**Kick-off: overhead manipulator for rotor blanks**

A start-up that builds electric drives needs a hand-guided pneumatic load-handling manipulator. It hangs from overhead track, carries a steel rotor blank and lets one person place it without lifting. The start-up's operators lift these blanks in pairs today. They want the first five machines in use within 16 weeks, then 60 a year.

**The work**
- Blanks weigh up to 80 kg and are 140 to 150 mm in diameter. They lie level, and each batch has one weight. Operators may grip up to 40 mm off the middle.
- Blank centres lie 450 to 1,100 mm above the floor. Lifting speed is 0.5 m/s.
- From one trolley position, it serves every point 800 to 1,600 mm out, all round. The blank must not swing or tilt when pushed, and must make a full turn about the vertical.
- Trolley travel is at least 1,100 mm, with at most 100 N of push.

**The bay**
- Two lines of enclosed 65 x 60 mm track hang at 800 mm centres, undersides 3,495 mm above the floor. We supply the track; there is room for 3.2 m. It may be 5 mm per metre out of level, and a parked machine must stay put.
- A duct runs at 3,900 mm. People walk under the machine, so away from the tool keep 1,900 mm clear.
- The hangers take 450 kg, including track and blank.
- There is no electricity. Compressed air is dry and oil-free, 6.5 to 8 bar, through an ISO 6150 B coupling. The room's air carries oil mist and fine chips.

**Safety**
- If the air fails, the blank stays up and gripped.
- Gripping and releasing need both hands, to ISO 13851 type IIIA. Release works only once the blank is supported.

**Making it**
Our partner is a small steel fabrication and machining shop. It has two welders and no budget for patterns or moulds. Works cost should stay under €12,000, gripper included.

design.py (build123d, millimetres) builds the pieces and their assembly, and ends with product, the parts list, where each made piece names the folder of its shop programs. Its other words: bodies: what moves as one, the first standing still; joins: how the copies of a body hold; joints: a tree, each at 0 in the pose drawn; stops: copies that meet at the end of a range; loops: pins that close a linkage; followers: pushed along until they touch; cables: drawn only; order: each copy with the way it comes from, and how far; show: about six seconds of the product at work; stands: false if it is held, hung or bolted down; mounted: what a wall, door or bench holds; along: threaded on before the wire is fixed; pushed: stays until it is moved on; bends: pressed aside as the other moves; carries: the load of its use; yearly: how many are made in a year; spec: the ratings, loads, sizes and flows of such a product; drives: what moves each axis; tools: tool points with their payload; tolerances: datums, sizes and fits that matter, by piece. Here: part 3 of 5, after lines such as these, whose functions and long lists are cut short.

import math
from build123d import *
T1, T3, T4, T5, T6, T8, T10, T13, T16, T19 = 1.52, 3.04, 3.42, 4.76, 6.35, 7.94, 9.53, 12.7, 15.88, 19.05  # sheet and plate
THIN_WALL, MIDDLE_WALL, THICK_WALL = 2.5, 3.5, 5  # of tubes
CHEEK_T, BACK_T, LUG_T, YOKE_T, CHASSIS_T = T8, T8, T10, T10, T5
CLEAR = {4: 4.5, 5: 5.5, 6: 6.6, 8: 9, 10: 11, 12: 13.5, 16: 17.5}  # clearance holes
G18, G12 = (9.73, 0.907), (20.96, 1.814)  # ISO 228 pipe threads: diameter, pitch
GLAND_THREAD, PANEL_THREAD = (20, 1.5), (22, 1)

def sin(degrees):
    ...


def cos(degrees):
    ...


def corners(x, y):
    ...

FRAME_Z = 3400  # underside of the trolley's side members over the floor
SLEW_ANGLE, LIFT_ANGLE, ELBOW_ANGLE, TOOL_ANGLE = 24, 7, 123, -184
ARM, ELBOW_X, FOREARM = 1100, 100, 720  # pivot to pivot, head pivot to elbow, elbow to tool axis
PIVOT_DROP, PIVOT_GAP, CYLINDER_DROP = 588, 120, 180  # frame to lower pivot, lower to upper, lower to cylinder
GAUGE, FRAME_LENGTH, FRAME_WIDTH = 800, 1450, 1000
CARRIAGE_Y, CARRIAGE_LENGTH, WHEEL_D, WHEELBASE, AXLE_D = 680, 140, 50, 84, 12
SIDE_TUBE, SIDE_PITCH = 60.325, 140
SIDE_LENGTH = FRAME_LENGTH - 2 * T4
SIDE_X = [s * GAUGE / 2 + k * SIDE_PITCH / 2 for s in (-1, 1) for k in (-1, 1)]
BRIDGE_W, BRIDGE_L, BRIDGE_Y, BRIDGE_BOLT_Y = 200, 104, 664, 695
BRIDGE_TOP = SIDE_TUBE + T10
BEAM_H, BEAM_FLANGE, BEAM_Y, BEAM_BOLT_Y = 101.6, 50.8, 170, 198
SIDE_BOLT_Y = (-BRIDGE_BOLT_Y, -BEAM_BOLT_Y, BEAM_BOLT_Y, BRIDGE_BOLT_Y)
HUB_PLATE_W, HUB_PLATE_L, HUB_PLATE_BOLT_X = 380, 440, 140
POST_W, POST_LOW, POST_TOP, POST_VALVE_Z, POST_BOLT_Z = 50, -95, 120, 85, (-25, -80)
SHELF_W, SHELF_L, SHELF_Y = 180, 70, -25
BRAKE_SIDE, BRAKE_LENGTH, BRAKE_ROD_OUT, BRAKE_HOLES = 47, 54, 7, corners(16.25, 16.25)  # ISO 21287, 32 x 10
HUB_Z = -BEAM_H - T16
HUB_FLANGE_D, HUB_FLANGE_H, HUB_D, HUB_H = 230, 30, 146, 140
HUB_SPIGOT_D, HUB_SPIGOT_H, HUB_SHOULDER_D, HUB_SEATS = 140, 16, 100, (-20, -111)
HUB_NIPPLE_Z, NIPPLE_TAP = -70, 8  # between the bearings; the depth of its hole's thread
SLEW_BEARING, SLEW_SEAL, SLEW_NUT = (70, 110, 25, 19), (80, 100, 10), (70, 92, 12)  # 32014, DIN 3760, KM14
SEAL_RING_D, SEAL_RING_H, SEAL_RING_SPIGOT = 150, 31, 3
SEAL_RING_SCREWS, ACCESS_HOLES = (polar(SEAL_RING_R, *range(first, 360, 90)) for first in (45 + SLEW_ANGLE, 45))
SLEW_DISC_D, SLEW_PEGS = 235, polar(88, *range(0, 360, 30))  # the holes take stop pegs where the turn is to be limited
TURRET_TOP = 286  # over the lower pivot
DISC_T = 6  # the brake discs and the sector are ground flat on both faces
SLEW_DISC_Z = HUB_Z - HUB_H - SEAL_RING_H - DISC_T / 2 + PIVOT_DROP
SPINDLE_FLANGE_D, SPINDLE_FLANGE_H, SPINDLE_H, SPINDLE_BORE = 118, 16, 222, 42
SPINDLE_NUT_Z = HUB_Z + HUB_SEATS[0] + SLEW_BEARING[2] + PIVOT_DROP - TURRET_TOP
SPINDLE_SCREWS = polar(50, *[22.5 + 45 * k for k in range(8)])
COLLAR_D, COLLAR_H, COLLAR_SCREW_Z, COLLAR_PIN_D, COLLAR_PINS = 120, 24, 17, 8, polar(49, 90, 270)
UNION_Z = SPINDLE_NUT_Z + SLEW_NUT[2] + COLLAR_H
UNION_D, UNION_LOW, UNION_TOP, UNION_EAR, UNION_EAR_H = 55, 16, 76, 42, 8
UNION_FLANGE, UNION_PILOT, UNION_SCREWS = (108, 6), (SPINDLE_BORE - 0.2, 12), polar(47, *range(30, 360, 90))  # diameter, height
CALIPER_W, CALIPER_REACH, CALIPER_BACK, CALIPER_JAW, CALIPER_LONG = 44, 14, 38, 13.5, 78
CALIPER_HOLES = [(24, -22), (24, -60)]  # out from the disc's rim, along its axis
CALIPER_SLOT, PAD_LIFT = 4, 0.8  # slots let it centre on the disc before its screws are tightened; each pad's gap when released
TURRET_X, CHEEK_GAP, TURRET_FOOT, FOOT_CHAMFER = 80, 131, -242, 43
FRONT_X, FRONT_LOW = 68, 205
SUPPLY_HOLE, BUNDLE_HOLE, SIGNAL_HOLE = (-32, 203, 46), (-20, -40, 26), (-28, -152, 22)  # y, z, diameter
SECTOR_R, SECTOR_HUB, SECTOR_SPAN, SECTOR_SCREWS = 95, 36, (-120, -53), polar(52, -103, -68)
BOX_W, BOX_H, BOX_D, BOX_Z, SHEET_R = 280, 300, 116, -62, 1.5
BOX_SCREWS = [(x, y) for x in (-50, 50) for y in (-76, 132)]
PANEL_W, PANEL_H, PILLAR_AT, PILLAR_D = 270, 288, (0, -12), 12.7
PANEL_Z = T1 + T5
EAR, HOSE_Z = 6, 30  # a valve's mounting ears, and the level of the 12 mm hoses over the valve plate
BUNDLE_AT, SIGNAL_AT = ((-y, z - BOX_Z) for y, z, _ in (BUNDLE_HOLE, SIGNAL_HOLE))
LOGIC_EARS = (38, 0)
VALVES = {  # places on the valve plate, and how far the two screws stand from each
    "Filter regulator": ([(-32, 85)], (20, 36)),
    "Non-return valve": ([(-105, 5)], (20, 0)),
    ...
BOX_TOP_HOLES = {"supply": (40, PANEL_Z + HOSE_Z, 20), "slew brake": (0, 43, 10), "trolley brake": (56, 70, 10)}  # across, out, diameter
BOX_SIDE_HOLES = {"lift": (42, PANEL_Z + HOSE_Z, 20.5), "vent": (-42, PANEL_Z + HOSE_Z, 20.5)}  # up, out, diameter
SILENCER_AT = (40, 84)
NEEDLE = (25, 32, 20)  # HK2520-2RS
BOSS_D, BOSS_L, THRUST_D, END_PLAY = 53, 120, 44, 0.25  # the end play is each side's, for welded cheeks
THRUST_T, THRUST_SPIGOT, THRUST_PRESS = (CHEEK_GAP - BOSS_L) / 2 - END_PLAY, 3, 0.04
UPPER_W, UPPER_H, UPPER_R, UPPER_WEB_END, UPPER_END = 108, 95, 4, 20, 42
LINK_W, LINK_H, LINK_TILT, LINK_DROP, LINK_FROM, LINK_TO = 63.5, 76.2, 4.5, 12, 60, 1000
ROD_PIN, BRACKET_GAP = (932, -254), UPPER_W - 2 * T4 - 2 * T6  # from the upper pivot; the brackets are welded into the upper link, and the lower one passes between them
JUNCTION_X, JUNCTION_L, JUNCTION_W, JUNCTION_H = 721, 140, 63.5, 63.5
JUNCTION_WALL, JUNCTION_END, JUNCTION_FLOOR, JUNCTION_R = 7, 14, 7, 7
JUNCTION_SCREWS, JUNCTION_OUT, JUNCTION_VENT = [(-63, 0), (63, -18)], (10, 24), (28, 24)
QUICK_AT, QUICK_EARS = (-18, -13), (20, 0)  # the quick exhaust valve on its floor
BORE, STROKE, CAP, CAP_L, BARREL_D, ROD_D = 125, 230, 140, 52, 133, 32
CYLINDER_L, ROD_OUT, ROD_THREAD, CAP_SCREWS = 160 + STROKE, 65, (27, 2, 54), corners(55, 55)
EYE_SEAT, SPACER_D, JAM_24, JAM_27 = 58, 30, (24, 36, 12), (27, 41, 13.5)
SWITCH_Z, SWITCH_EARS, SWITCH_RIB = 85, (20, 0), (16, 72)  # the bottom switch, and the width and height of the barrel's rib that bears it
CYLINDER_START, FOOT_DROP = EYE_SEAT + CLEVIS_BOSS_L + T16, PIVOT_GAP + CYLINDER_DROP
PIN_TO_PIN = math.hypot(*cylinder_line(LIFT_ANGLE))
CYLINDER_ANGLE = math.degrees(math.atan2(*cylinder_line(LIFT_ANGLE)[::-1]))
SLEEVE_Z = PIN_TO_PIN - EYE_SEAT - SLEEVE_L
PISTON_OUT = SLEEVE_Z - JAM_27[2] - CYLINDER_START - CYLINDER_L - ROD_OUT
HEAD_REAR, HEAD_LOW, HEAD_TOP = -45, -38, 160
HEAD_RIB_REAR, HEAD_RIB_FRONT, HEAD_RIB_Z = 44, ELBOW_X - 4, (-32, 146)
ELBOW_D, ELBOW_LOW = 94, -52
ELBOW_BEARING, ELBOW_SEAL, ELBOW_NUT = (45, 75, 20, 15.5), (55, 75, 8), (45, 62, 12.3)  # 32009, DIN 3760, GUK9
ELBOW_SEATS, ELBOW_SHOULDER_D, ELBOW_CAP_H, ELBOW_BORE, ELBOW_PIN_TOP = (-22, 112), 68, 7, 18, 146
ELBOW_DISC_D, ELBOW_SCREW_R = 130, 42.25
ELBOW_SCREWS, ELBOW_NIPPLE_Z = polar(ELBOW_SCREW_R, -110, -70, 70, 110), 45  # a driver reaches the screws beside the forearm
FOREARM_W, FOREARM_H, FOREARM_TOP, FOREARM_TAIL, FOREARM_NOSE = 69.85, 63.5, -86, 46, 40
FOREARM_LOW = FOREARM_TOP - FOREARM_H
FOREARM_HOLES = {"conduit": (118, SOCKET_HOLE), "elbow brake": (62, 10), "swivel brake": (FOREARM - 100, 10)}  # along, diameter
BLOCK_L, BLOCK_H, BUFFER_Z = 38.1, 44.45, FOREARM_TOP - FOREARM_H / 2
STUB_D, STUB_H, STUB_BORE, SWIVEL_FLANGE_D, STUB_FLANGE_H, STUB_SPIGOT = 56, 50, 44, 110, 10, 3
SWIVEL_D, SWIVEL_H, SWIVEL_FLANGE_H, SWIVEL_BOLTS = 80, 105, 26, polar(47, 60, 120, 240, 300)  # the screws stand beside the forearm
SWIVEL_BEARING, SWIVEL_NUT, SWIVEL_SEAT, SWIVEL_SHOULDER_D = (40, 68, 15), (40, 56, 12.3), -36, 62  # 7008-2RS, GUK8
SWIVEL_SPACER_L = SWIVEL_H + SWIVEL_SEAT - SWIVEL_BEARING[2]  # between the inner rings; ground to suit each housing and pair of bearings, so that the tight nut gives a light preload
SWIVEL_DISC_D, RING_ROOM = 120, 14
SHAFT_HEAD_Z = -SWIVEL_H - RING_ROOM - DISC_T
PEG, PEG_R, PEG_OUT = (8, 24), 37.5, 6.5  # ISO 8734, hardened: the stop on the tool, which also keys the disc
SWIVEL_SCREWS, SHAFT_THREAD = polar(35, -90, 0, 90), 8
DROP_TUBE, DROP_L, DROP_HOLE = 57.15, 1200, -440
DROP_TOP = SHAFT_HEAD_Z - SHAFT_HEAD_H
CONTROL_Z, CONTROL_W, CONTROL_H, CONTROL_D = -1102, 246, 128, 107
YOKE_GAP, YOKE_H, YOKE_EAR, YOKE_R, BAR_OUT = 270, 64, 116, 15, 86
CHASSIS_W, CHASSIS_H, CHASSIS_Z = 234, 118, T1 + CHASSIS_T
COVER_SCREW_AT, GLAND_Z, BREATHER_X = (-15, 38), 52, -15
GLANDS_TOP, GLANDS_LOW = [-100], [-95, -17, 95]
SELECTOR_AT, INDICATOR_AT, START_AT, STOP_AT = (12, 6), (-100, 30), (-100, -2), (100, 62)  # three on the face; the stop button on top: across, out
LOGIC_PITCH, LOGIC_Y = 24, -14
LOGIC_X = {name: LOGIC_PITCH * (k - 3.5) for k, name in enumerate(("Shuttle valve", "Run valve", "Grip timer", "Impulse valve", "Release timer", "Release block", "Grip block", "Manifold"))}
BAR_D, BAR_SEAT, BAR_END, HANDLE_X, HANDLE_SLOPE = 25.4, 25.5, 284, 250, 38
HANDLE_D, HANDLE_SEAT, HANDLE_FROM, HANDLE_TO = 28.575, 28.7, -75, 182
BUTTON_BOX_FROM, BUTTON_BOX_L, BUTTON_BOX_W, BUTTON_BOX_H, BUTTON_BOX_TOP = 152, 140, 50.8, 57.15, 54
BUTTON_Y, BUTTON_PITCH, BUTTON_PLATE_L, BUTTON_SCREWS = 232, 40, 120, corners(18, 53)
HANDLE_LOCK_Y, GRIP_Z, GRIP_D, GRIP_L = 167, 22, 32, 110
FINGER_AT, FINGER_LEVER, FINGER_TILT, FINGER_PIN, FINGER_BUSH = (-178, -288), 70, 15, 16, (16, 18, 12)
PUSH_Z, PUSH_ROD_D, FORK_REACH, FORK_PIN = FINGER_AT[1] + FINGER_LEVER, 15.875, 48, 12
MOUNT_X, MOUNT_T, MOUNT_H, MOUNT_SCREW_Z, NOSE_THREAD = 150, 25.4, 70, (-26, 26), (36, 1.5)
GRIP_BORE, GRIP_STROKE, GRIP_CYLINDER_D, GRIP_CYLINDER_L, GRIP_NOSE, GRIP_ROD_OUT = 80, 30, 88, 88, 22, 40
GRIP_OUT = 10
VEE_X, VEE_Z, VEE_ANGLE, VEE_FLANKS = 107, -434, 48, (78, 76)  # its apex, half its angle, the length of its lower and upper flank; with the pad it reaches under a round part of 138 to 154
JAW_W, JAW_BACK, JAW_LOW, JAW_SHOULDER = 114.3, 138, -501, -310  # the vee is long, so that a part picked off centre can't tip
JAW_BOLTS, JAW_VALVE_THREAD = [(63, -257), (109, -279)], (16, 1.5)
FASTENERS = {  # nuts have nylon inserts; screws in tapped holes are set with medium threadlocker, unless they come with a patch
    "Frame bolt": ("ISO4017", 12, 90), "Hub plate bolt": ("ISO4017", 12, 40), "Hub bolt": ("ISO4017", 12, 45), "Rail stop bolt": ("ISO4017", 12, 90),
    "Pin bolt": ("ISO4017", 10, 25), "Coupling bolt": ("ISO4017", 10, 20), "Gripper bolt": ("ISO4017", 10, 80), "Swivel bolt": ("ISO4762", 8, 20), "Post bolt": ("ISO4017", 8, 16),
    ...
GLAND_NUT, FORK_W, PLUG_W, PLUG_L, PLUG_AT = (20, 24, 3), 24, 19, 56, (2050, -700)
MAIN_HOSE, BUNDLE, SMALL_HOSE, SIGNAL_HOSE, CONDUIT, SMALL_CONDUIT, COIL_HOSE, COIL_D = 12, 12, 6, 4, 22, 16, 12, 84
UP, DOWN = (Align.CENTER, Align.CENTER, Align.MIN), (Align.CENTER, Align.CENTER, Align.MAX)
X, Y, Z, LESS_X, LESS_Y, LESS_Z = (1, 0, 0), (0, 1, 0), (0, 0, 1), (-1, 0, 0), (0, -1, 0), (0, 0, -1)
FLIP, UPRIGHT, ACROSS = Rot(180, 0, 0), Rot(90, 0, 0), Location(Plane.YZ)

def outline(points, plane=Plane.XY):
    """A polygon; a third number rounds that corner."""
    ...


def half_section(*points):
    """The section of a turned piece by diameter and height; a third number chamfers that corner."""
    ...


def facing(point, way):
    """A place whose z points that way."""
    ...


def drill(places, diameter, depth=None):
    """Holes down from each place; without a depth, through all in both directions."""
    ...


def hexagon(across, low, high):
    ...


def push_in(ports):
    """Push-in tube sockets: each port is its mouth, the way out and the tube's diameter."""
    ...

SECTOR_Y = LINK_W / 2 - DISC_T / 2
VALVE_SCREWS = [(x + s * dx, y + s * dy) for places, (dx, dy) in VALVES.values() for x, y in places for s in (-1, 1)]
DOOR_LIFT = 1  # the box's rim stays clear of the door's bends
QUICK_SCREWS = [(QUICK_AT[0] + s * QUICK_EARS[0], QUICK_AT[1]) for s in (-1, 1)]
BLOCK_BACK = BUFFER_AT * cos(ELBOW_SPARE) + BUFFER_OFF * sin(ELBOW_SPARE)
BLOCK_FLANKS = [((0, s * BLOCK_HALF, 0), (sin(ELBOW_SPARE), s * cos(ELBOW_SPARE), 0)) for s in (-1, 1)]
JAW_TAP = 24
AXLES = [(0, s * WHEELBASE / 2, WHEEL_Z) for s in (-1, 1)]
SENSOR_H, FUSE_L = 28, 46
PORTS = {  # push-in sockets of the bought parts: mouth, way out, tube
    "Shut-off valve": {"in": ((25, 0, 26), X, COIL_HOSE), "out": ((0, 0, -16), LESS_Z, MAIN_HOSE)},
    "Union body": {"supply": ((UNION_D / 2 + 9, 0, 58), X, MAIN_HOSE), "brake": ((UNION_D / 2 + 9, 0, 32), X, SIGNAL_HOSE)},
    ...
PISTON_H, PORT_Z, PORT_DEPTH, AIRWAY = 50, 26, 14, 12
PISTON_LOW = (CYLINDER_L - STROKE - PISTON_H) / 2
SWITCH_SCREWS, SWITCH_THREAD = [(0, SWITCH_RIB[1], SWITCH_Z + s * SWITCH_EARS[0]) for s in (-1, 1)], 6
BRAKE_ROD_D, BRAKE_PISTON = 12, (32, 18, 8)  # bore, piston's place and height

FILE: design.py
def make_brake_cylinder():
    bore, low, high = BRAKE_PISTON
    with BuildPart() as body:
        with BuildSketch():
            RectangleRounded(BRAKE_SIDE, BRAKE_SIDE, 5)
        extrude(amount=BRAKE_LENGTH)
        drill([(0, 0, low + high + 10)], bore, high + 10)
        drill([(0, 0, BRAKE_LENGTH)], BRAKE_ROD_D + 0.1, BRAKE_LENGTH - low)
        drill([Pos(x, y, 0) * FLIP for x, y in BRAKE_HOLES], 6, 12)
        push_in(PORTS["Brake cylinder"])
    return body.part


def make_brake_rod():
    bore, low, high = BRAKE_PISTON
    top = BRAKE_LENGTH + BRAKE_ROD_OUT
    with BuildPart() as rod:
        revolve(half_section((0, low), (bore - 0.2, low), (bore - 0.2, low + high), (BRAKE_ROD_D, low + high), (BRAKE_ROD_D, top), (0, top)), Axis.Z)
        drill([(0, 0, top)], 8, 14)
    return rod.part


GRIP_PORT_Z, GRIP_BOSS, GRIP_ROD_D, GRIP_PISTON, GRIP_STUD = (-12, 12 - GRIP_CYLINDER_L), GRIP_CYLINDER_D / 2 + 4, 20, 18, 16


def make_grip_cylinder():
    """The front face lies on z = 0."""
    with BuildPart() as body:
        revolve(half_section((0, -GRIP_CYLINDER_L), (GRIP_CYLINDER_D, -GRIP_CYLINDER_L, 4), (GRIP_CYLINDER_D, 0, 2), (NOSE_THREAD[0], 0), (NOSE_THREAD[0], GRIP_NOSE, 1), (0, GRIP_NOSE)), Axis.Z)
        with Locations(*[facing((GRIP_BOSS, 0, z), X) for z in GRIP_PORT_Z]):
            Cylinder(8, 6, align=DOWN)
            Cylinder(G18[0] / 2, 8, align=DOWN, mode=Mode.SUBTRACT)
        drill([facing((GRIP_BOSS, 0, z), X) for z in GRIP_PORT_Z], 4, GRIP_BOSS - GRIP_BORE / 4 - 6)
        drill([(GRIP_BORE / 4 + 8, 0, GRIP_PORT_Z[0])], 4, GRIP_PORT_Z[0] - GRIP_PORT_Z[1])
        with Locations((0, 0, -GRIP_CYLINDER_L / 2)):
            Cylinder(GRIP_BORE / 2, GRIP_PISTON + GRIP_STROKE, mode=Mode.SUBTRACT)
        drill([(0, 0, GRIP_NOSE)], GRIP_ROD_D + 0.1, GRIP_NOSE + GRIP_CYLINDER_L / 2)
    return body.part


def make_grip_piston():
    low = GRIP_OUT - (GRIP_CYLINDER_L + GRIP_PISTON + GRIP_STROKE) / 2
    high = low + GRIP_PISTON
    with BuildPart() as rod:
        revolve(half_section((0, low), (GRIP_BORE - 0.2, low), (GRIP_BORE - 0.2, high), (GRIP_ROD_D, high), (GRIP_ROD_D, GRIP_ROD_OUT, 0.5), (10, GRIP_ROD_OUT), (10, GRIP_ROD_OUT + GRIP_STUD, 1), (0, GRIP_ROD_OUT + GRIP_STUD)), Axis.Z)
    return rod.part


def make_fork():
    """The pin lies along y at the origin, the stud points down."""
    with BuildPart() as fork:
        extrude(outline([(-FORK_W / 2, -FORK_REACH), (FORK_W / 2, -FORK_REACH), (FORK_W / 2, 14, 8), (-FORK_W / 2, 14, 8)], Plane.XZ), FORK_W / 2, both=True)
        Box(FORK_W, T13 + 0.5, 56, mode=Mode.SUBTRACT)
        with Locations((0, 0, -FORK_REACH)):
            Cylinder(5, GRIP_STUD, align=DOWN)
        drill([UPRIGHT], FORK_PIN)
    return fork.part


PAD_T, PAD_X, PAD_SIZE = 3, -7, (12, 34)


def make_caliper():
    """x runs out from the disc's rim, z along the disc's axis from its middle."""
    with BuildPart() as body:
        with BuildSketch(Plane.XY.offset(-CALIPER_LONG)):
            with Locations(((CALIPER_BACK - CALIPER_REACH) / 2, 0)):
                RectangleRounded(CALIPER_BACK + CALIPER_REACH, CALIPER_W, 6)
        extrude(amount=CALIPER_LONG + CALIPER_JAW)
        with Locations((2, 0, 0)):
            Box(2 * CALIPER_REACH, CALIPER_W, DISC_T + 2 * (PAD_LIFT + PAD_T), align=(Align.MAX, Align.CENTER, Align.CENTER), mode=Mode.SUBTRACT)
        with BuildSketch(Plane.XZ):
            with Locations(*CALIPER_HOLES):
                SlotCenterToCenter(CALIPER_SLOT, CLEAR[6], rotation=90)
        extrude(amount=CALIPER_W / 2, both=True, mode=Mode.SUBTRACT)
        push_in(PORTS["Caliper"])
    return body.part


def make_caliper_pad():
    with BuildPart() as pad:
        with BuildSketch(Plane.XY.offset(DISC_T / 2 + PAD_LIFT)):
            with Locations((PAD_X, 0)):
                RectangleRounded(*PAD_SIZE, 3)
        extrude(amount=PAD_T)
    return pad.part


# ================================================================ valves and fittings
def sockets(ports):
    """Tube sockets sunk into a face."""
    for mouth, way, tube in ports.values():
        drill([facing(mouth, way)], tube + 0.2, 7)


def foot(ears):
    """A valve's foot with its two screw holes."""
    x, y = ears
    with BuildSketch() as shape:
        SlotCenterPoint((0, 0), (x, y), 12)
        with Locations((x, y), (-x, -y)):
            Circle(CLEAR[4] / 2, mode=Mode.SUBTRACT)
    extrude(shape.sketch, EAR)


def block(length, width, low, high, corner=3):
    with BuildSketch(Plane.XY.offset(low)) as shape:
        RectangleRounded(length, width, corner)
    extrude(shape.sketch, high - low)


def make_shut_off_valve():
    with BuildPart() as valve:
        Cylinder(G12[0] / 2, 16, align=DOWN)
        hexagon(27, 0, 8)
        block(32, 32, 8, 44, 5)
        with Locations(facing((0, 16, 26), Y)):  # the lockable knob
            Cylinder(13, 16, align=UP)
        push_in({"in": PORTS["Shut-off valve"]["in"]})
        sockets({"out": PORTS["Shut-off valve"]["out"]})
    return valve.part


UNION_SHAFT, UNION_RACE = 30, (38, 52, 60)  # the ring that keeps the body on the rotor: diameter, from, to


def make_union_rotor():
    """Both tubes are pushed in before it is set down on the collar."""
    (flange, thick), (pilot, long), (race, low, high) = UNION_FLANGE, UNION_PILOT, UNION_RACE
    with BuildPart() as rotor:
        revolve(half_section((0, -long), (pilot, -long, 1), (pilot, 0), (flange, 0), (flange, thick, 0.5), (UNION_SHAFT, thick), (UNION_SHAFT, low), (race, low), (race, high), (0, high)), Axis.Z)
        drill(UNION_SCREWS, CLEAR[6])
        push_in(PORTS["Union rotor"])
    return rotor.part


def make_union_body():
    race, low, high = UNION_RACE
    with BuildPart() as body:
        revolve(half_section((UNION_SHAFT + 0.1, UNION_LOW), (UNION_D, UNION_LOW, 2), (UNION_D, UNION_TOP, 2), (0, UNION_TOP), (0, high + 0.2), (race + 2, high + 0.2), (race + 2, low - 0.1), (UNION_SHAFT + 0.1, low - 0.1)), Axis.Z)
        with BuildSketch(Plane.XY.offset(UNION_TOP)):  # torque arm
            SlotCenterPoint((0, UNION_EAR / 2), (0, UNION_EAR), 22)
        extrude(amount=-UNION_EAR_H)
        drill([(0, UNION_EAR)], CLEAR[8])
        push_in(PORTS["Union body"])
    return body.part


def make_filter_regulator():
    with BuildPart() as valve:
        foot(VALVES["Filter regulator"][1])
        block(52, 50, EAR, 55)
        with Locations(Pos(0, 0, HOSE_Z) * UPRIGHT):  # knob above, bowl below
            Cylinder(14, 58, align=DOWN)
            Cylinder(15, 84, align=UP)
        push_in(PORTS["Filter regulator"])
    return valve.part


def make_non_return_valve():
    with BuildPart() as valve:
        foot(VALVES["Non-return valve"][1])
        block(26, 52, EAR, 43)
        push_in(PORTS["Non-return valve"])
    return valve.part


def make_reservoir():
    with BuildPart() as vessel:
        with Locations(Pos(0, 0, 38) * ACROSS):
            Cylinder(32, 116)
        fillet(vessel.edges().filter_by(GeomType.CIRCLE), 2)
        foot(VALVES["Reservoir"][1])
        block(60, 20, EAR - 1, 12)
        push_in(PORTS["Reservoir"])
    return vessel.part


def make_precision_regulator():
    with BuildPart() as valve:
        foot(VALVES["Precision regulator"][1])
        block(44, 40, EAR, 40)
        revolve(half_section((0, 40), (24, 40), (24, 58), (20, 58), (20, 72, 1.5), (0, 72)), Axis.Z)
        push_in(PORTS["Precision regulator"])
    return valve.part


def make_logic_valve(name):
    with BuildPart() as valve:
        foot(LOGIC_EARS)
        block(62, 22, EAR, 30)
        push_in(PORTS[name])
    return valve.part


def make_set_down_valve():
    with BuildPart() as valve:
        foot(VALVES["Set-down valve"][1])
        block(40, 36, EAR, 50)
        with Locations((8, 0, 50)):  # the throttle in its exhaust
            Cylinder(7, 24, align=UP)
        push_in(PORTS["Set-down valve"])
    return valve.part


def make_bottom_switch():
    with BuildPart() as switch:
        foot(SWITCH_EARS)
        block(26, 16, EAR, 24)
        push_in(PORTS["Bottom switch"])
    return switch.part


def make_quick_exhaust_valve():
    with BuildPart() as valve:
        foot(QUICK_EARS)
        block(28, 16, EAR, 22)
        push_in(PORTS["Quick exhaust valve"])
    return valve.part


def make_relay():
    with BuildPart() as valve:
        foot(VALVES["Relay"][1])
        block(48, 60, EAR, 57)
        revolve(half_section((0, 57), (46, 57), (46, 70, 5), (0, 70)), Axis.Z)
        with Locations((0, -13, 70)):  # the one-way throttle in its pilot port
            Cylinder(4, 10, align=UP)
        push_in(PORTS["Relay"])
    return valve.part


def make_tube_connector():
    ports = PORTS["Tube connector"]
    with BuildPart() as connector:
        foot(VALVES["Tube connector"][1])
        revolve(half_section((0, -9), (BUNDLE_HOLE[2] - 5, -9), (BUNDLE_HOLE[2] - 5, 0), (44, 0), (44, 30, 2), (0, 30)), Axis.Z)
        push_in({name: port for name, port in ports.items() if port[1] == Z})
        sockets({name: port for name, port in ports.items() if port[1] != Z})
    return connector.part


def fitting(thread, long, across, high):
    """A male thread below z = 0 and its hexagon above."""
    Cylinder(thread / 2, long, align=DOWN)
    hexagon(across, 0, high)


def elbow(kind, thread, across, high):
    (stem, _, _), ((reach, _, rise), _, tube) = PORTS[kind].values()
    with BuildPart() as part:
        fitting(thread, -stem[2], across, high)
        Cylinder(tube / 2 + 3.4, rise + tube / 2 + 3.4, align=UP)
        with Locations(facing((0, 0, rise), X)):
            Cylinder(tube / 2 + 3, reach - 3, align=UP)
        push_in({"out": PORTS[kind]["out"]})
        sockets(PORTS[kind])
    return part.part


def make_bulkhead_elbow():
    (reach, _, rise), _ = INFLOW_SEAT
    with BuildPart() as part:
        fitting(GLAND_THREAD[0], 11, 24, 6)
        Cylinder(10, rise, align=UP)
        with Locations(facing(*INFLOW_SEAT)):
            Cylinder(14, reach + 8, align=DOWN)
        drill([facing(*INFLOW_SEAT)], G12[0], PORT_DEPTH)
        sockets(PORTS["Bulkhead elbow"])
    return part.part


def make_push_in_elbow():
    return elbow("Push-in elbow", G18[0], 13, 5)


def make_vent_valve():
    with BuildPart() as valve:
        fitting(GLAND_THREAD[0], 11, 24, 8)
        revolve(half_section((0, 8), (16, 8), (16, 20), (8, 20), (8, 24), (22, 24, 1), (22, 32, 1), (0, 32)), Axis.Z)
        sockets(PORTS["Vent valve"])
    return valve.part


def make_silencer():
    with BuildPart() as silencer:
        fitting(GLAND_THREAD[0], 11, 24, 8)
        revolve(half_section((0, 8), (22, 8), (22, 96, 3), (0, 96)), Axis.Z)
        sockets(PORTS["Silencer"])
    return silencer.part


FUSE_SEAT = ((38, 0, 17), X)
INFLOW_SEAT = ((30, 0, 22), X)  # on the box's bulkhead elbow, for the air fuse that shuts on inflow


def make_sensing_valve():
    """It goes between the cylinder's port and the blocking valve."""
    with BuildPart() as valve:
        Cylinder(G12[0] / 2, PORT_DEPTH - 2, align=DOWN)
        Cylinder(17, SENSOR_H, align=UP)
        with Locations((-20, 0, SENSOR_H / 2)):
            Box(40, 26, SENSOR_H - 4)
        drill([(0, 0, SENSOR_H)], G12[0], PORT_DEPTH)
        drill([(0, 0)], AIRWAY)
        push_in(PORTS["Sensing valve"])
    return valve.part


def make_blocking_valve():
    with BuildPart() as valve:
        Cylinder(G12[0] / 2, PORT_DEPTH - 2, align=DOWN)
        Cylinder(17, 34, align=UP)
        hexagon(27, 34, 44)
        Cylinder(4, 48, align=UP)  # the bleed button
        with Locations((0, 0, 1)):
            Box(FUSE_SEAT[0][0], 28, 32, align=(Align.MIN, Align.CENTER, Align.MIN))
        drill([facing(*FUSE_SEAT)], G12[0], PORT_DEPTH)
        push_in(PORTS["Blocking valve"])
    return valve.part


def make_air_fuse():
    with BuildPart() as fuse:
        fitting(G12[0], PORT_DEPTH - 2, 24, FUSE_L)
        push_in(PORTS["Air fuse"])
    return fuse.part


def vent(thread):
    with BuildPart() as part:
        fitting(thread, GLAND_STEM, 24, 6)
        Cylinder(10, 12, align=UP)
    return part.part


def make_vent_filter():
    return vent(G12[0])


def make_breather():
    return vent(GLAND_THREAD[0])


def make_junction_silencer():
    with BuildPart() as silencer:
        fitting(G12[0], 9, 27, 7)
        revolve(half_section((0, 7), (44, 7, 2), (44, 26, 4), (18, 26), (18, 22), (0, 22)), Axis.Z)
        drill([(0, 0, 7)], AIRWAY, 16)
    return silencer.part


def make_banjo():
    with BuildPart() as banjo:
        fitting(G18[0], 6, 14, 5)
        Cylinder(9, 25, align=UP)
        with Locations(facing((0, 0, 14), X)):
            Cylinder(6, 18, align=UP)
        push_in({name: port for name, port in PORTS["Banjo"].items() if name != "stem"})
        sockets(PORTS["Banjo"])
    return banjo.part


GLAND_STEM, GLAND_H, ELBOW_RISE, ELBOW_REACH, GLAND_BORE = 10, 28, 24, 30, 14


def make_conduit_gland(conduit):
    with BuildPart() as gland:
        fitting(GLAND_THREAD[0], GLAND_STEM, conduit + 8, 7)
        Cylinder(conduit / 2 + 3, GLAND_H, align=UP)
        drill([(0, 0)], GLAND_BORE)
        drill([(0, 0, GLAND_H)], conduit + 0.4, 16)
    return gland.part


def make_conduit_elbow(conduit):
    with BuildPart() as part:
        fitting(GLAND_THREAD[0], GLAND_STEM, conduit + 8, 7)
        Cylinder(conduit / 2 + 3.5, ELBOW_RISE + conduit / 2 + 3.5, align=UP)
        with Locations(facing((0, 0, ELBOW_RISE), X)):
            Cylinder(conduit / 2 + 3, ELBOW_REACH, align=UP)
        drill([(0, 0, ELBOW_RISE + GLAND_BORE / 2 + 0.5)], GLAND_BORE + 1, 2 * ELBOW_RISE)
        drill([facing((ELBOW_REACH, 0, ELBOW_RISE), X)], GLAND_BORE, ELBOW_REACH)
        drill([facing((ELBOW_REACH, 0, ELBOW_RISE), X)], conduit + 0.4, 14)
    return part.part


def make_arm_bush():
    bore = HANDLE_D - 2 * THICK_WALL + 0.3  # squeezed in the tube
    with BuildPart() as bush:
        revolve(half_section((SMALL_CONDUIT + 0.4, -14), (bore, -14, 0.5), (bore, 0), (HANDLE_D, 0), (HANDLE_D, 4, 1), (SMALL_CONDUIT + 0.4, 4)), Axis.Z)
    return bush.part


BEZEL, BUTTON_D, BUTTON_TRAVEL, PANEL_NUT = (29, 7), 23, 2.5, (22, 26, 2.5)


def make_panel_valve():
    """A 22 mm valve body; its bezel lies on z = 0."""
    with BuildPart() as valve:
        revolve(half_section((0, -26), (20, -26), (20, -10), (PANEL_THREAD[0], -10), (PANEL_THREAD[0], 0), (BEZEL[0], 0), (BEZEL[0], BEZEL[1], 1), (BUTTON_D + 0.2, BEZEL[1]), (BUTTON_D + 0.2, 2), (0, 2)), Axis.Z)
        sockets(PORTS["Panel valve"])
    return valve.part


def make_button():
    with BuildPart() as button:
        revolve(half_section((0, 2 + BUTTON_TRAVEL), (BUTTON_D, 2 + BUTTON_TRAVEL), (BUTTON_D, BEZEL[1] + 3, 1.5), (0, BEZEL[1] + 3)), Axis.Z)
    return button.part


def make_stop_button():
    with BuildPart() as button:
        revolve(half_section((0, 2 + BUTTON_TRAVEL), (BUTTON_D, 2 + BUTTON_TRAVEL), (BUTTON_D, BEZEL[1] + 9), (30, BEZEL[1] + 12), (30, BEZEL[1] + 22, 3), (0, BEZEL[1] + 22)), Axis.Z)
    return button.part


def make_indicator():
    with BuildPart() as indicator:
        add(make_panel_valve())
        revolve(half_section((0, 2), (BUTTON_D + 0.2, 2), (BUTTON_D + 0.2, BEZEL[1] + 5, 4), (0, BEZEL[1] + 5)), Axis.Z)
    return indicator.part


def make_selector_knob():
    with BuildPart() as knob:
        revolve(half_section((0, 2), (BUTTON_D, 2), (BUTTON_D, BEZEL[1] + 2), (0, BEZEL[1] + 2)), Axis.Z)
        with Locations((-6, 0, BEZEL[1] + 1)):
            Box(44, 9, 16, align=UP)
    return knob.part


PLUNGER_D, PLUNGER_L, PLUNGER_TRAVEL = 8, JAW_BACK - VEE_X + 30, 8


def make_part_valve():
    with BuildPart() as valve:
        fitting(JAW_VALVE_THREAD[0], JAW_TAP - 4, 19, 13)
        Cylinder(7, PLUNGER_L - 10, align=DOWN)
        drill([Pos(0, 0, 10 - PLUNGER_L) * FLIP], PLUNGER_D + 0.1, 30 + PLUNGER_TRAVEL)
        push_in(PORTS["Part valve"])
    return valve.part

def make_part_plunger():
    with BuildPart() as plunger:
        revolve(half_section((0, -PLUNGER_L), (PLUNGER_D, -PLUNGER_L, 1.5), (PLUNGER_D, 40 - PLUNGER_L), (0, 40 - PLUNGER_L)), Axis.Z)
    return plunger.part


def make_hose_plug():
    with BuildPart() as plug:
        revolve(half_section((0, 0), (12, 0, 1), (12, 8), (9, 10), (12, 12), (12, 22), (0, 22)), Axis.Z)
        hexagon(PLUG_W, 22, 34)
        with Locations((0, 0, 34)):
            Cylinder(9, PLUG_L - 34, align=UP)
        drill([(0, 0, PLUG_L)], COIL_HOSE + 0.2, 14)
    return plug.part


GRIP_STUD_L = 12


def make_hand_grip():
    with BuildPart() as grip:
        revolve(half_section((0, -GRIP_STUD_L), (10, -GRIP_STUD_L, 0.8), (10, 0), (GRIP_D + 4, 0), (GRIP_D + 4, 6), (GRIP_D - 4, 12), (GRIP_D, 0.55 * GRIP_L), (GRIP_D - 2, GRIP_L, 5), (0, GRIP_L)), Axis.Z)
    return grip.part


# ================================================================ where each copy sits, and the order in which it goes in
PLACES, BODIES, JOINS, ORDER = {}, {"track": []}, [], []


def spot(frame, point=(0, 0, 0)):
    return [round(v, 3) for v in (frame * Pos(*point)).position]


def heading(frame, way=Z):
    return [round(v, 6) for v in (frame * Pos(*way)).position - frame.position]


def turned(origin, x_way, z_way):
    return Location(Plane(origin=origin, x_dir=x_way, z_dir=z_way))


def on(frame, points, z=0, turn=Location()):
    return [frame * Pos(x, y, z) * turn for x, y in points]


def copy_of(piece, body, place):
    PLACES.setdefault(piece, []).append(place)
    BODIES.setdefault(body, []).append(f"{piece}-{len(PLACES[piece])}")
    return BODIES[body][-1]


def placed(piece, shape):
    return [place * shape for place in PLACES[piece]]


def join(kind, copies, others):
    JOINS.extend([a, b, kind] for a in copies for b in others)


class Group:
    """What is built aside as one. A way is given in the frame of the copy that comes from there."""

    def __init__(self, name, body):
        self.name, self.body, self.steps = name, body, []

    def step(self, copies, way, travel):
        self.steps.append({"put": copies, "from": way, "travel": travel})

    def put(self, piece, *places, way=Z, travel=60, body=None, weld=(), press=()):
        copies = [copy_of(piece, body or self.body, place) for place in places]
        ways = [heading(place, way) for place in places]
        for k, each in enumerate(ways):
            if each not in ways[:k]:
                self.step([copy for copy, other in zip(copies, ways) if other == each], each, travel)
        join("weld", copies, weld)  # MIG fillet welds
        join("press", copies, press)
        return copies

    def screw(self, piece, *places, body=None):
        return self.put(piece, *places, travel=FASTENERS[piece][-1] + 8, body=body)

    def reach_in(self, piece, place, out, aside, body=None):
        """It comes in from aside, and goes the last stretch along its own axis."""
        self.steps.append({"put": [copy_of(piece, body or self.body, place)], "path": [heading(place, (0, 0, out)), aside]})

    def from_beside(self, piece, frame, points, z, turn=Location(), body=None):
        """Screws on both sides of a tube that lies along the frame's x; each comes from its own side."""
        for x, y in points:
            self.reach_in(piece, frame * Pos(x, y, z) * turn, FASTENERS[piece][-1] + 4, heading(frame, (0, math.copysign(150, y), 0)), body)

    def unit(self, parts, way, travel=60):
        """The parts of a bought unit go in together; each is its piece, body and place."""
        copies = [copy_of(*part) for part in parts]
        self.step(copies, way, travel)
        return copies

    def add(self, groups, way, travel):
        ORDER.extend({"group": group.name, "steps": group.steps} for group in groups)
        self.step(["@" + group.name for group in groups], way, travel)


def taper_bearings(frame, seats):
    """Two bearings back to back, the lower one first; a cup's back lies at each place."""
    return frame * Pos(0, 0, min(seats)) * FLIP, frame * Pos(0, 0, max(seats))


def caliper(group, place, way, side, aside=False):
    """Side: which of its faces lies on the lug. It is let clamp the disc before its screws are tightened."""
    pads = [("Caliper pad", group.body, place * turn) for turn in (Location(), FLIP)]
    group.unit([("Brake caliper", group.body, place), *pads], heading(place, way), 70)
    if aside:  # it comes along the disc's rim, and only the last stretch is toward the middle
        group.steps[-1] = {"put": group.steps[-1]["put"], "path": [heading(place, (CALIPER_REACH + 4, 0, 0)), heading(place, (0, -150 * side, 0))]}
    group.screw("Long screw M6", *[place * facing((x, -side * CALIPER_W / 2, z), (0, -side, 0)) for x, z in CALIPER_HOLES])


def cross_pin(group, piece, place, width, washer, body):
    """A pin through two cheeks, and at each end a washer and a bolt."""
    ends = [place * facing((0, s * width / 2, 0), (0, s, 0)) for s in (-1, 1)]
    group.put(piece, place * UPRIGHT, travel=width + 10, body=body)
    group.put(washer, *ends, travel=20, body=body)
    group.screw("Pin bolt", *[end * Pos(0, 0, T5) for end in ends], body=body)


def inside_cheeks(place, gap):
    return [place * turned((0, s * gap / 2, 0), X, (0, -s, 0)) for s in (-1, 1)]


def cheeks(frame, gap, thick):
    return [frame * Pos(0, y, 0) * UPRIGHT for y in (-gap / 2, gap / 2 + thick)]


def through_wall(group, piece, place, wall):
    group.put(piece, place, travel=20)
    group.put("Gland nut", place * Pos(0, 0, -wall) * FLIP, travel=14)


TROLLEY = Pos(0, 0, FRAME_Z)
HUB = TROLLEY * Pos(0, 0, HUB_Z)
TURRET = TROLLEY * Pos(0, 0, -PIVOT_DROP) * Rot(0, 0, SLEW_ANGLE)
SPINDLE = TURRET * Pos(0, 0, TURRET_TOP)
UNION = TROLLEY * Pos(0, 0, TURRET_TOP - PIVOT_DROP + UNION_Z)
ROTOR = UNION * Rot(0, 0, SLEW_ANGLE)
SEAL_RING = HUB * Pos(0, 0, -HUB_H - SEAL_RING_H)
BOX = TURRET * turned((-TURRET_X - BACK_T, 0, BOX_Z), LESS_Y, LESS_X)
PANEL = BOX * Pos(0, 0, PANEL_Z)
LOWER = TURRET * Rot(0, -LIFT_ANGLE, 0)
UPPER = TURRET * Pos(0, 0, PIVOT_GAP) * Rot(0, -LIFT_ANGLE, 0)
TUBE = LOWER * Pos(0, 0, -LINK_DROP) * Rot(0, -LINK_TILT, 0)
JUNCTION = TUBE * Pos(JUNCTION_X, 0, -LINK_H / 2 - T8 - JUNCTION_H)
ROD_PIVOT = UPPER * Pos(ROD_PIN[0], 0, ROD_PIN[1])
CYLINDER = TURRET * Pos(0, 0, -CYLINDER_DROP) * Rot(0, 90 - CYLINDER_ANGLE, 0)
BARREL = CYLINDER * Pos(0, 0, CYLINDER_START)
HEAD = TURRET * Pos(ARM * cos(LIFT_ANGLE), 0, ARM * sin(LIFT_ANGLE))
ELBOW = HEAD * Pos(ELBOW_X, 0, 0)
FORE = ELBOW * Rot(0, 0, ELBOW_ANGLE)
SWIVEL = FORE * Pos(FOREARM, 0, FOREARM_LOW - STUB_H)
TOOL = SWIVEL * Rot(0, 0, TOOL_ANGLE)
YOKE = TOOL * Pos(0, -DROP_TUBE / 2, CONTROL_Z) * UPRIGHT
CONTROL = YOKE * Pos(0, 0, YOKE_T)
COVER = CONTROL * Pos(0, 0, CONTROL_D + DOOR_LIFT + T1)
BARS = TOOL * turned((0, -DROP_TUBE / 2 - BAR_OUT, CONTROL_Z), LESS_X, (0, -sin(HANDLE_SLOPE), cos(HANDLE_SLOPE)))
HANDLES = {side: BARS * Pos(s * HANDLE_X, 0, 0) for side, s in (("left", 1), ("right", -1))}
GRIP = TOOL * Pos(0, 0, DROP_TOP - DROP_L - T10)
FINGER = GRIP * Pos(FINGER_AT[0], 0, FINGER_AT[1])
GRIP_CYLINDER = GRIP * turned((MOUNT_X, 0, PUSH_Z), Z, LESS_X)
FORK = GRIP * turned((FINGER_AT[0], 0, PUSH_Z), Z, LESS_X)
CALIPERS = {
    "slew": TURRET * turned((-SLEW_DISC_D / 2, 0, SLEW_DISC_Z), LESS_X, Z),
    "lift": TURRET * turned((0, SECTOR_Y, -SECTOR_R), LESS_Z, Y),
    "elbow": FORE * turned((0, ELBOW_DISC_D / 2, ELBOW_LOW - DISC_T / 2), Y, Z),
    "swivel": SWIVEL * turned((-SWIVEL_DISC_D / 2, 0, SHAFT_HEAD_Z + DISC_T / 2), LESS_X, LESS_Z),
}
POST_VALVE = TROLLEY * Pos(0, -BEAM_Y, POST_VALVE_Z) * UPRIGHT
PLUG = turned((*PLUG_AT, PLUG_W / 2), LESS_Y, LESS_X)
BRAKE = TROLLEY * Pos(GAUGE / 2, SHELF_Y, 0)
SLEW_BEARINGS, ELBOW_BEARINGS = taper_bearings(HUB, HUB_SEATS), taper_bearings(FORE, ELBOW_SEATS)


def side_member(name, x):
    member = Group(name, "trolley")
    tubes = member.put("Side tube", *[TROLLEY * Pos(x + s * SIDE_PITCH / 2, 0, SIDE_TUBE / 2) * UPRIGHT for s in (-1, 1)], way=Y)
    for s, tube in zip((-1, 1), tubes):
        member.put("Bolt sleeve", *on(TROLLEY, [(x + s * SIDE_PITCH / 2, y) for y in SIDE_BOLT_Y]), travel=SIDE_TUBE + 10, weld=[tube])
    member.put("End plate", *[TROLLEY * Pos(x, 0, 0) * Rot(0, 0, a) * Pos(0, -SIDE_LENGTH / 2, 0) * UPRIGHT for a in (0, 180)], weld=tubes)
    if x > 0:
        member.put("Brake shelf", BRAKE * FLIP, weld=tubes)
    return member


def trolley():
    frame = Group("trolley", "trolley")
    frame.put("Hub plate", HUB)
    frame.put("Cross beam", *[TROLLEY * turned((0, s * BEAM_Y, -BEAM_H / 2), Z, (-s, 0, 0)) for s in (-1, 1)], way=X)
    frame.screw("Hub plate bolt", *on(HUB, corners(HUB_PLATE_BOLT_X, BEAM_BOLT_Y), 0, FLIP))
    frame.put("Frame nut", *on(HUB, corners(HUB_PLATE_BOLT_X, BEAM_BOLT_Y), T16 + T6), travel=22)
    frame.add([side_member("left member", -GAUGE / 2), side_member("right member", GAUGE / 2)], Z, 80)
    beam_bolts, bridge_bolts = ([(x, s * y) for x in SIDE_X for s in (-1, 1)] for y in (BEAM_BOLT_Y, BRIDGE_BOLT_Y))
    frame.screw("Frame bolt", *on(TROLLEY, beam_bolts, SIDE_TUBE))
    frame.put("Frame nut", *on(TROLLEY, beam_bolts, -T6, FLIP), travel=28)
    frame.put("Hanger bridge", *[TROLLEY * Pos(x, y, SIDE_TUBE) * Rot(0, 0, 0 if y > 0 else 180) for x, y in corners(GAUGE / 2, BRIDGE_Y)])
    frame.screw("Frame bolt", *on(TROLLEY, bridge_bolts, 0, FLIP))
    frame.put("Frame nut", *on(TROLLEY, bridge_bolts, BRIDGE_TOP), travel=28)
    for x, y in corners(GAUGE / 2, CARRIAGE_Y):
        place, (carriage, wheels) = TROLLEY * Pos(x, y, BRIDGE_TOP), ("Carriage", "Wheelset") if x > 0 else ("Free carriage", "Free wheelset")
        frame.unit([(carriage, "trolley", place), *[(wheels, "trolley", place * Pos(*axle) * ACROSS) for axle in AXLES]], Z)
        frame.put("Carriage nut", place * Pos(0, 0, -T10) * FLIP, travel=30)
    frame.unit([("Brake cylinder", "trolley", BRAKE), ("Brake rod", "trolley brake", BRAKE)], Z, 80)
    frame.screw("Cap screw M6", *on(BRAKE, BRAKE_HOLES, -T6, FLIP))
    frame.put("Rubber buffer", BRAKE * Pos(0, 0, BRAKE_LENGTH + BRAKE_ROD_OUT), body="trolley brake")
    frame.put("Supply post", TROLLEY * Pos(0, T10 - BEAM_Y, 0) * UPRIGHT, way=LESS_Z)
    frame.screw("Post bolt", *[TROLLEY * facing((0, -BEAM_Y - T6, z), LESS_Y) for z in POST_BOLT_Z])
    frame.put("Shut-off valve", POST_VALVE)
    return frame


def slew_bearing(frame):
    """The turret stands on the bench, and all of the hub is stacked on its spindle, screwed and locked before it is lifted."""
    high = SPINDLE_H + 20
    frame.put("Slew disc", SEAL_RING * Pos(0, 0, -DISC_T), travel=high, body="trolley")
    ring = Group("seal ring", "trolley")
    ring.put("Slew seal", SEAL_RING * Pos(0, 0, SEAL_RING_H - SLEW_SEAL[2] - 2), press=ring.put("Seal ring", SEAL_RING))
    frame.add([ring], Z, high)
    frame.put("Slew bearing cone", SLEW_BEARINGS[0], way=LESS_Z, travel=SPINDLE_H, press=["Slew spindle-1"])  # warm
    hub = Group("slew housing", "trolley")
    hub.put("Slew bearing cup", *SLEW_BEARINGS, press=hub.put("Slew housing", HUB))
    hub.put("Grease nipple", HUB * facing((0, HUB_D / 2, HUB_NIPPLE_Z), Y), travel=12)
    frame.add([hub], Z, high)
    for place in on(SEAL_RING, SEAL_RING_SCREWS, -DISC_T, FLIP):
        frame.reach_in("Long screw M6", place, 150, heading(TURRET, (200, 0, 0)), body="trolley")
    frame.put("Slew bearing cone", SLEW_BEARINGS[1], travel=80, press=["Slew spindle-1"])
    frame.put("Slew nut", SPINDLE * Pos(0, 0, SPINDLE_NUT_Z))
    collar = SPINDLE * Pos(0, 0, SPINDLE_NUT_Z + SLEW_NUT[2])
    frame.put("V-ring", HUB * Pos(0, 0, HUB_SPIGOT_H), press=frame.put("Catch collar", collar))
    frame.screw("Collar screw", collar * facing((SLEW_NUT[0] / 2 + FASTENERS["Collar screw"][2], 0, COLLAR_SCREW_Z), X))


def turret():
    frame = Group("turret", "turret")
    sides = frame.put("Turret cheek", *cheeks(TURRET, CHEEK_GAP, CHEEK_T))
    frame.put("Lift brake bar", TURRET * Pos(-CALIPER_W / 2 - LUG_T, 0, 0) * ACROSS, way=LESS_Z, travel=80, weld=sides)
    top = frame.put("Turret top", TURRET * Pos(0, 0, TURRET_TOP - T19), weld=sides)
    back = frame.put("Turret back", TURRET * Pos(-TURRET_X - BACK_T, 0, 0) * ACROSS, way=LESS_Z, weld=sides + top)
    frame.put("Turret front", TURRET * Pos(FRONT_X, 0, 0) * ACROSS, weld=sides + top)
    frame.put("Slew brake lug", TURRET * turned((-TURRET_X - BACK_T, CALIPER_W / 2, 0), LESS_X, Y), way=X, weld=back)
    frame.reach_in("Slew spindle", SPINDLE, -SPINDLE_H - 88, heading(TURRET, (200, 0, 0)))
    for place in on(SPINDLE, SPINDLE_SCREWS, -T19 - SPINDLE_FLANGE_H, FLIP):
        frame.reach_in("Spindle screw", place, 90, heading(TURRET, (200, 0, 0)))
    slew_bearing(frame)
    caliper(frame, CALIPERS["lift"], LESS_Y, 1)
    return frame


VALVE_AT = {name: on(PANEL, places) for name, (places, _) in VALVES.items()}
BOX_TOP = {name: BOX * facing((x, BOX_H / 2, z), Y) for name, (x, z, _) in BOX_TOP_HOLES.items()}
BOX_SIDE = {name: BOX * turned((BOX_W / 2, y, z), Y, X) for name, (y, z, _) in BOX_SIDE_HOLES.items()}
INFLOW_FUSE = BOX_SIDE["lift"] * facing(*INFLOW_SEAT)
SIGNAL_GROMMET = PANEL * Pos(*SIGNAL_AT, 0)
SILENCER = BOX * facing((SILENCER_AT[0], -BOX_H / 2, SILENCER_AT[1]), LESS_Y)


def pneumatic_box(frame):
    frame.put("Pneumatic box", BOX)
    plate = Group("valve plate", "turret")
    plate.put("Valve plate", BOX * Pos(0, 0, T1))
    plate.put("Plate grommet", SIGNAL_GROMMET, travel=12)
    plate.put("Door pillar", PANEL * Pos(*PILLAR_AT, 0))
    plate.screw("Pillar screw", BOX * Pos(*PILLAR_AT, T1) * FLIP)
    frame.add([plate], heading(BOX), BOX_D + 10)
    frame.screw("Cap screw M8", *on(PANEL, BOX_SCREWS))
    frame.put("Supply grommet", BOX_TOP["supply"], travel=10)
    frame.put("Box grommet", BOX_TOP["slew brake"], BOX_TOP["trolley brake"], travel=10)
    for piece, place in (("Bulkhead elbow", BOX_SIDE["lift"]), ("Vent valve", BOX_SIDE["vent"]), ("Silencer", SILENCER)):
        through_wall(frame, piece, place, T1)
    frame.put("Air fuse", INFLOW_FUSE)
    for piece, places in VALVE_AT.items():
        frame.put(piece, *places, travel=BOX_D + 10)
    frame.screw("Valve screw", *on(PANEL, VALVE_SCREWS, EAR))
    door = BOX * Pos(0, 0, BOX_D + DOOR_LIFT + T1)
    frame.put("Box door", door * Rot(0, 180, 0), way=LESS_Z)
    frame.screw("Short screw M6", door * Pos(*PILLAR_AT, 0))


def link_bosses(link, frame, weld):
    """A boss at each end; both are bored after welding, in one jig that sets their distance."""
    places = [frame * Pos(x, 0, 0) * UPRIGHT for x in (0, ARM)]
    return [(link.put("Link boss", place * Pos(0, 0, -BOSS_L / 2), travel=BOSS_L + 10, weld=plates), place) for place, plates in zip(places, weld)]


def needle_bearings(link, bosses):
    for boss, place in bosses:
        for turn in (Location(), FLIP):
            seat = place * turn * Pos(0, 0, BOSS_L / 2 - NEEDLE[2] - THRUST_SPIGOT - 1)
            join("press", link.unit([("Needle bearing cup", link.body, seat), ("Needle bearing cage", link.body, seat)], heading(seat), 30)[:1], boss)
            link.put("Thrust washer", place * turn * Pos(0, 0, BOSS_L / 2 + THRUST_T) * FLIP, way=LESS_Z, travel=12, press=boss)


def upper_link():
    link = Group("upper link", "upper link")
    channel = link.put("Upper link", UPPER)
    link.put("Cylinder bracket", *cheeks(UPPER, BRACKET_GAP, T6), way=LESS_Y, travel=UPPER_H + 10, weld=channel)
    needle_bearings(link, link_bosses(link, UPPER, (channel, channel)))
    return link


JUNCTION_ELBOW = JUNCTION * turned((JUNCTION_L / 2, *JUNCTION_OUT), (0, sin(24), -cos(24)), X)
QUICK_EXHAUST = JUNCTION * Pos(*QUICK_AT, JUNCTION_FLOOR)


def lower_link():
    link = Group("lower link", "lower link")
    tube = link.put("Lower link tube", TUBE * ACROSS)
    link.put("Link cap", TUBE * Pos(LINK_TO, 0, 0) * ACROSS, weld=tube)
    roots, tips = (link.put(piece, *cheeks(LOWER, LINK_W, T8), way=Y, travel=300, weld=tube) for piece in ("Root plate", "Tip plate"))
    link.put("Junction pad", JUNCTION * Pos(0, 0, JUNCTION_H), way=LESS_Z, weld=tube)
    needle_bearings(link, link_bosses(link, LOWER, (roots, tips)))
    link.put("Brake sector", LOWER * Pos(0, LINK_W / 2, 0) * UPRIGHT, way=LESS_Y)
    link.screw("Long screw M8", *[LOWER * facing((x, LINK_W / 2 + T8, z), Y) for x, z in SECTOR_SCREWS])
    link.put("Lock nut M8", *[LOWER * facing((x, LINK_W / 2 - DISC_T, z), LESS_Y) for x, z in SECTOR_SCREWS], travel=16)
    box = Group("junction box", link.body)
    box.put("Junction box", JUNCTION)
    box.put("Quick exhaust valve", QUICK_EXHAUST, travel=JUNCTION_H)
    box.screw("Plate screw", *on(JUNCTION, QUICK_SCREWS, JUNCTION_FLOOR + EAR))
    link.add([box], heading(JUNCTION, LESS_Z), 60)
    link.screw("Junction screw", *on(JUNCTION, JUNCTION_SCREWS, 0, FLIP))
    link.put("Conduit elbow", JUNCTION_ELBOW, travel=GLAND_STEM + 4)
    link.put("Junction silencer", JUNCTION * turned((JUNCTION_VENT[0], -JUNCTION_W / 2, JUNCTION_VENT[1]), X, LESS_Y))
    return link


SENSING_VALVE = BARREL * turned((0, -CAP / 2, PORT_Z), LESS_X, LESS_Y)
BLOCKING_VALVE = SENSING_VALVE * Pos(0, 0, SENSOR_H)
AIR_FUSE = BLOCKING_VALVE * facing(*FUSE_SEAT)
BOTTOM_SWITCH = BARREL * turned((0, SWITCH_RIB[1], SWITCH_Z), Z, Y)


def cylinder():
    clevis = Group("clevis", "barrel")
    clevis.put("Clevis boss", CYLINDER * Pos(0, 0, EYE_SEAT), way=LESS_Z, weld=clevis.put("Clevis plate", BARREL * Pos(0, 0, -T16)))
    ram = Group("cylinder", "barrel")
    ram.unit([("Cylinder barrel", "barrel", BARREL), ("Cylinder rod", "piston", BARREL * Pos(0, 0, PISTON_LOW + PISTON_OUT))], Z)
    ram.add([clevis], heading(CYLINDER, LESS_Z), 40)
    ram.screw("Clevis screw", *on(BARREL, CAP_SCREWS, -T16, FLIP))
    ram.put("Sensing valve", SENSING_VALVE)
    ram.put("Blocking valve", BLOCKING_VALVE)
    ram.put("Air fuse", AIR_FUSE)
    ram.put("Bottom switch", BOTTOM_SWITCH)
    ram.screw("Valve screw", *[BARREL * facing(point, Y) * Pos(0, 0, EAR) for point in SWITCH_SCREWS])
    ram.put("Vent filter", BARREL * facing((0, -CAP / 2, CYLINDER_L - PORT_Z), LESS_Y))
    ram.put("Rod nut", CYLINDER * Pos(0, 0, SLEEVE_Z - JAM_27[2]), body="piston")
    ram.put("Rod sleeve", CYLINDER * Pos(0, 0, SLEEVE_Z), body="piston")
    for name, place, body, ball in (("foot eye", CYLINDER * FLIP, "barrel", "turret"), ("rod eye", CYLINDER * Pos(0, 0, PIN_TO_PIN), "piston", "upper link")):
        eye = Group(name, body)
        eye.unit([("Rod end", body, place), ("Rod end ball", ball, place)], Z)
        eye.put("Eye nut", place * Pos(0, 0, -EYE_SEAT), way=LESS_Z)
        ram.add([eye], heading(place), 50)
    return ram


def head():
    frame, block_place = Group("head", "head"), ELBOW * Pos(-BLOCK_BACK, 0, BUFFER_Z)
    housing = frame.put("Elbow housing", FORE)
    ribs = frame.put("Head rib", *[HEAD * Pos(0, 0, z) for z in HEAD_RIB_Z], way=LESS_X, weld=housing)
    sides = frame.put("Head cheek", *cheeks(HEAD, CHEEK_GAP, CHEEK_T), way=LESS_X, travel=200, weld=ribs)
    for side, x, s in zip(sides, (HEAD_RIB_FRONT, HEAD_RIB_FRONT - T8), (-1, 1)):
        frame.put("Head web", HEAD * turned((x, 0, 0), (0, s, 0), (s, 0, 0)), way=(0, 0, -s), travel=70, weld=housing + ribs + [side])
    stirrup = frame.put("Elbow stop", HEAD * Pos(HEAD_REAR - T13, 0, 0) * ACROSS, way=LESS_Z, weld=sides)
    frame.put("Elbow block", block_place, way=LESS_Z, weld=stirrup)
    frame.put("Rubber buffer", *[block_place * facing(*flank) for flank in BLOCK_FLANKS], travel=20)
    frame.put("Elbow bearing cup", *ELBOW_BEARINGS, press=housing)
    frame.put("Grease nipple", FORE * facing((0, -ELBOW_D / 2, ELBOW_NIPPLE_Z), LESS_Y), travel=12)
    return frame


FOREARM_UNDER = {name: FORE * Pos(along, 0, FOREARM_LOW) * FLIP for name, (along, _) in FOREARM_HOLES.items()}
FOREARM_SOCKET = FOREARM_UNDER["conduit"] * Pos(0, 0, -MIDDLE_WALL)
FOREARM_GLAND = FOREARM_SOCKET * Pos(0, 0, T10)


def forearm():
    """With the head on it, put together on the bench."""
    frame, middle = Group("forearm", "forearm"), FORE * Pos(0, 0, FOREARM_TOP - FOREARM_H / 2)
    tube = frame.put("Forearm tube", middle * ACROSS)
    frame.put("Forearm cap", *[middle * turned((x, 0, 0), Y, way) for x, way in ((-FOREARM_TAIL, LESS_X), (FOREARM + FOREARM_NOSE, X))], weld=tube)
    frame.put("Conduit socket", FOREARM_SOCKET, weld=tube)
    spindle = frame.put("Elbow spindle", FORE, travel=100, weld=tube)
    frame.put("Elbow brake lug", FORE * Pos(CALIPER_W / 2, 0, 0) * ACROSS, way=X, weld=tube)
    frame.put("Swivel stub", SWIVEL, way=LESS_Z, travel=100, weld=tube)
    frame.put("Forearm grommet", FOREARM_UNDER["elbow brake"], FOREARM_UNDER["swivel brake"], travel=10)
    frame.put("Swivel gland", FOREARM_GLAND, travel=GLAND_STEM + 4)
    under, high = FORE * Pos(0, 0, ELBOW_LOW), ELBOW_PIN_TOP - FOREARM_TOP
    frame.put("Elbow disc", under * FLIP, way=LESS_Z, travel=high, body="head")
    seal = frame.put("Elbow seal", under, travel=high, body="head")  # the disc's screws draw it into the housing
    frame.put("Elbow bearing cone", ELBOW_BEARINGS[0], way=LESS_Z, travel=high, press=spindle)
    frame.add([head()], Z, high + 80)
    join("press", seal, ["Elbow housing-1"])
    frame.from_beside("Elbow disc screw", under, ELBOW_SCREWS, -DISC_T, FLIP, body="head")
    frame.put("Elbow bearing cone", ELBOW_BEARINGS[1], travel=70, press=spindle)
    frame.put("Elbow nut", FORE * Pos(0, 0, ELBOW_SEATS[1] + ELBOW_BEARING[2]))
    frame.put("End cap", ELBOW * Pos(0, 0, HEAD_TOP - ELBOW_CAP_H), body="head", press=["Elbow housing-1"])
    caliper(frame, CALIPERS["elbow"], X, -1, aside=True)
    return frame


def ball_bearing(group, place, way):
    outer, inner = group.unit([("Swivel bearing outer ring", "forearm", place), ("Swivel bearing inner ring", "tool", place)], way, 50)
    JOINS.extend([[outer, "Swivel housing-1", "press"], [inner, "Swivel shaft-1", "press"]])


DROP_SOCKET = TOOL * turned((THIN_WALL - DROP_TUBE / 2, 0, DROP_TOP + DROP_HOLE), LESS_Z, LESS_X)
DROP_ELBOW = DROP_SOCKET * Pos(0, 0, T10)


def drop_tube():
    frame = Group("drop tube", "tool")
    tube = frame.put("Drop tube", TOOL * Pos(0, 0, DROP_TOP))
    shaft = frame.put("Swivel shaft", TOOL, weld=tube)
    frame.put("Conduit socket", DROP_SOCKET, weld=tube)
    frame.put("Tool flange", GRIP, way=LESS_Z, weld=tube)
    yoke = frame.put("Handle yoke", YOKE, weld=tube)
    frame.put("Handle bar", *[BARS * Rot(0, 0, a) * ACROSS for a in (0, 180)], weld=yoke)
    frame.put("Conduit elbow", DROP_ELBOW, travel=GLAND_STEM + 4)
    disc_top = SHAFT_HEAD_Z + DISC_T
    frame.put("Stop peg", TOOL * Pos(-PEG_R, 0, disc_top + PEG_OUT - PEG[1]), travel=30, press=shaft)
    frame.put("Swivel disc", TOOL * Pos(0, 0, SHAFT_HEAD_Z), travel=130)
    frame.screw("Swivel disc screw", *on(TOOL, SWIVEL_SCREWS, disc_top))
    frame.put("Stop ring", SWIVEL * Pos(0, 0, disc_top) * Rot(0, 0, 180), travel=130, body="stop ring")
    housing = Group("swivel housing", "forearm")
    shell = housing.put("Swivel housing", SWIVEL)
    housing.put("Swivel brake lug", SWIVEL * turned((0, -CALIPER_W / 2 - LUG_T, 0), LESS_X, Y), way=X, weld=shell)
    housing.put("Swivel stop", SWIVEL * Pos(0, 0, -SWIVEL_H) * FLIP, weld=shell)
    ball_bearing(housing, SWIVEL * Pos(0, 0, SWIVEL_SEAT), Z)  # both are pressed in by their outer rings, with the bare housing on the anvil
    housing.put("Swivel spacer", TOOL * Pos(0, 0, SWIVEL_SEAT - SWIVEL_SPACER_L), way=LESS_Z, travel=SWIVEL_H, body="tool")
    ball_bearing(housing, SWIVEL * Pos(0, 0, -SWIVEL_H), LESS_Z)
    frame.add([housing], Z, 130)  # warmed to 80 C, it is pressed home by a sleeve on the upper inner ring, with a split anvil under the shaft's head; the spacer drives the lower ring, hot or cold
    frame.put("Swivel nut", TOOL * Pos(0, 0, SWIVEL_SEAT + SWIVEL_BEARING[2]), travel=30)
    return frame


LOGIC_AT = {name: CONTROL * Pos(x, LOGIC_Y, CHASSIS_Z) * Rot(0, 0, 90) for name, x in LOGIC_X.items()}
GLAND_AT = [CONTROL * facing((x, s * CONTROL_H / 2, GLAND_Z), (0, s, 0)) for s, row in ((1, GLANDS_TOP), (-1, GLANDS_LOW)) for x in row]
SELECTOR, INDICATOR, START = on(COVER, (SELECTOR_AT, INDICATOR_AT, START_AT))
STOP = CONTROL * turned((STOP_AT[0], CONTROL_H / 2, STOP_AT[1]), LESS_Z, Y)
BUTTONS = {side: {job: frame * Pos(0, BUTTON_Y + s * BUTTON_PITCH / 2, BUTTON_BOX_TOP + T5) for job, s in (("grip", -1), ("release", 1))} for side, frame in HANDLES.items()}
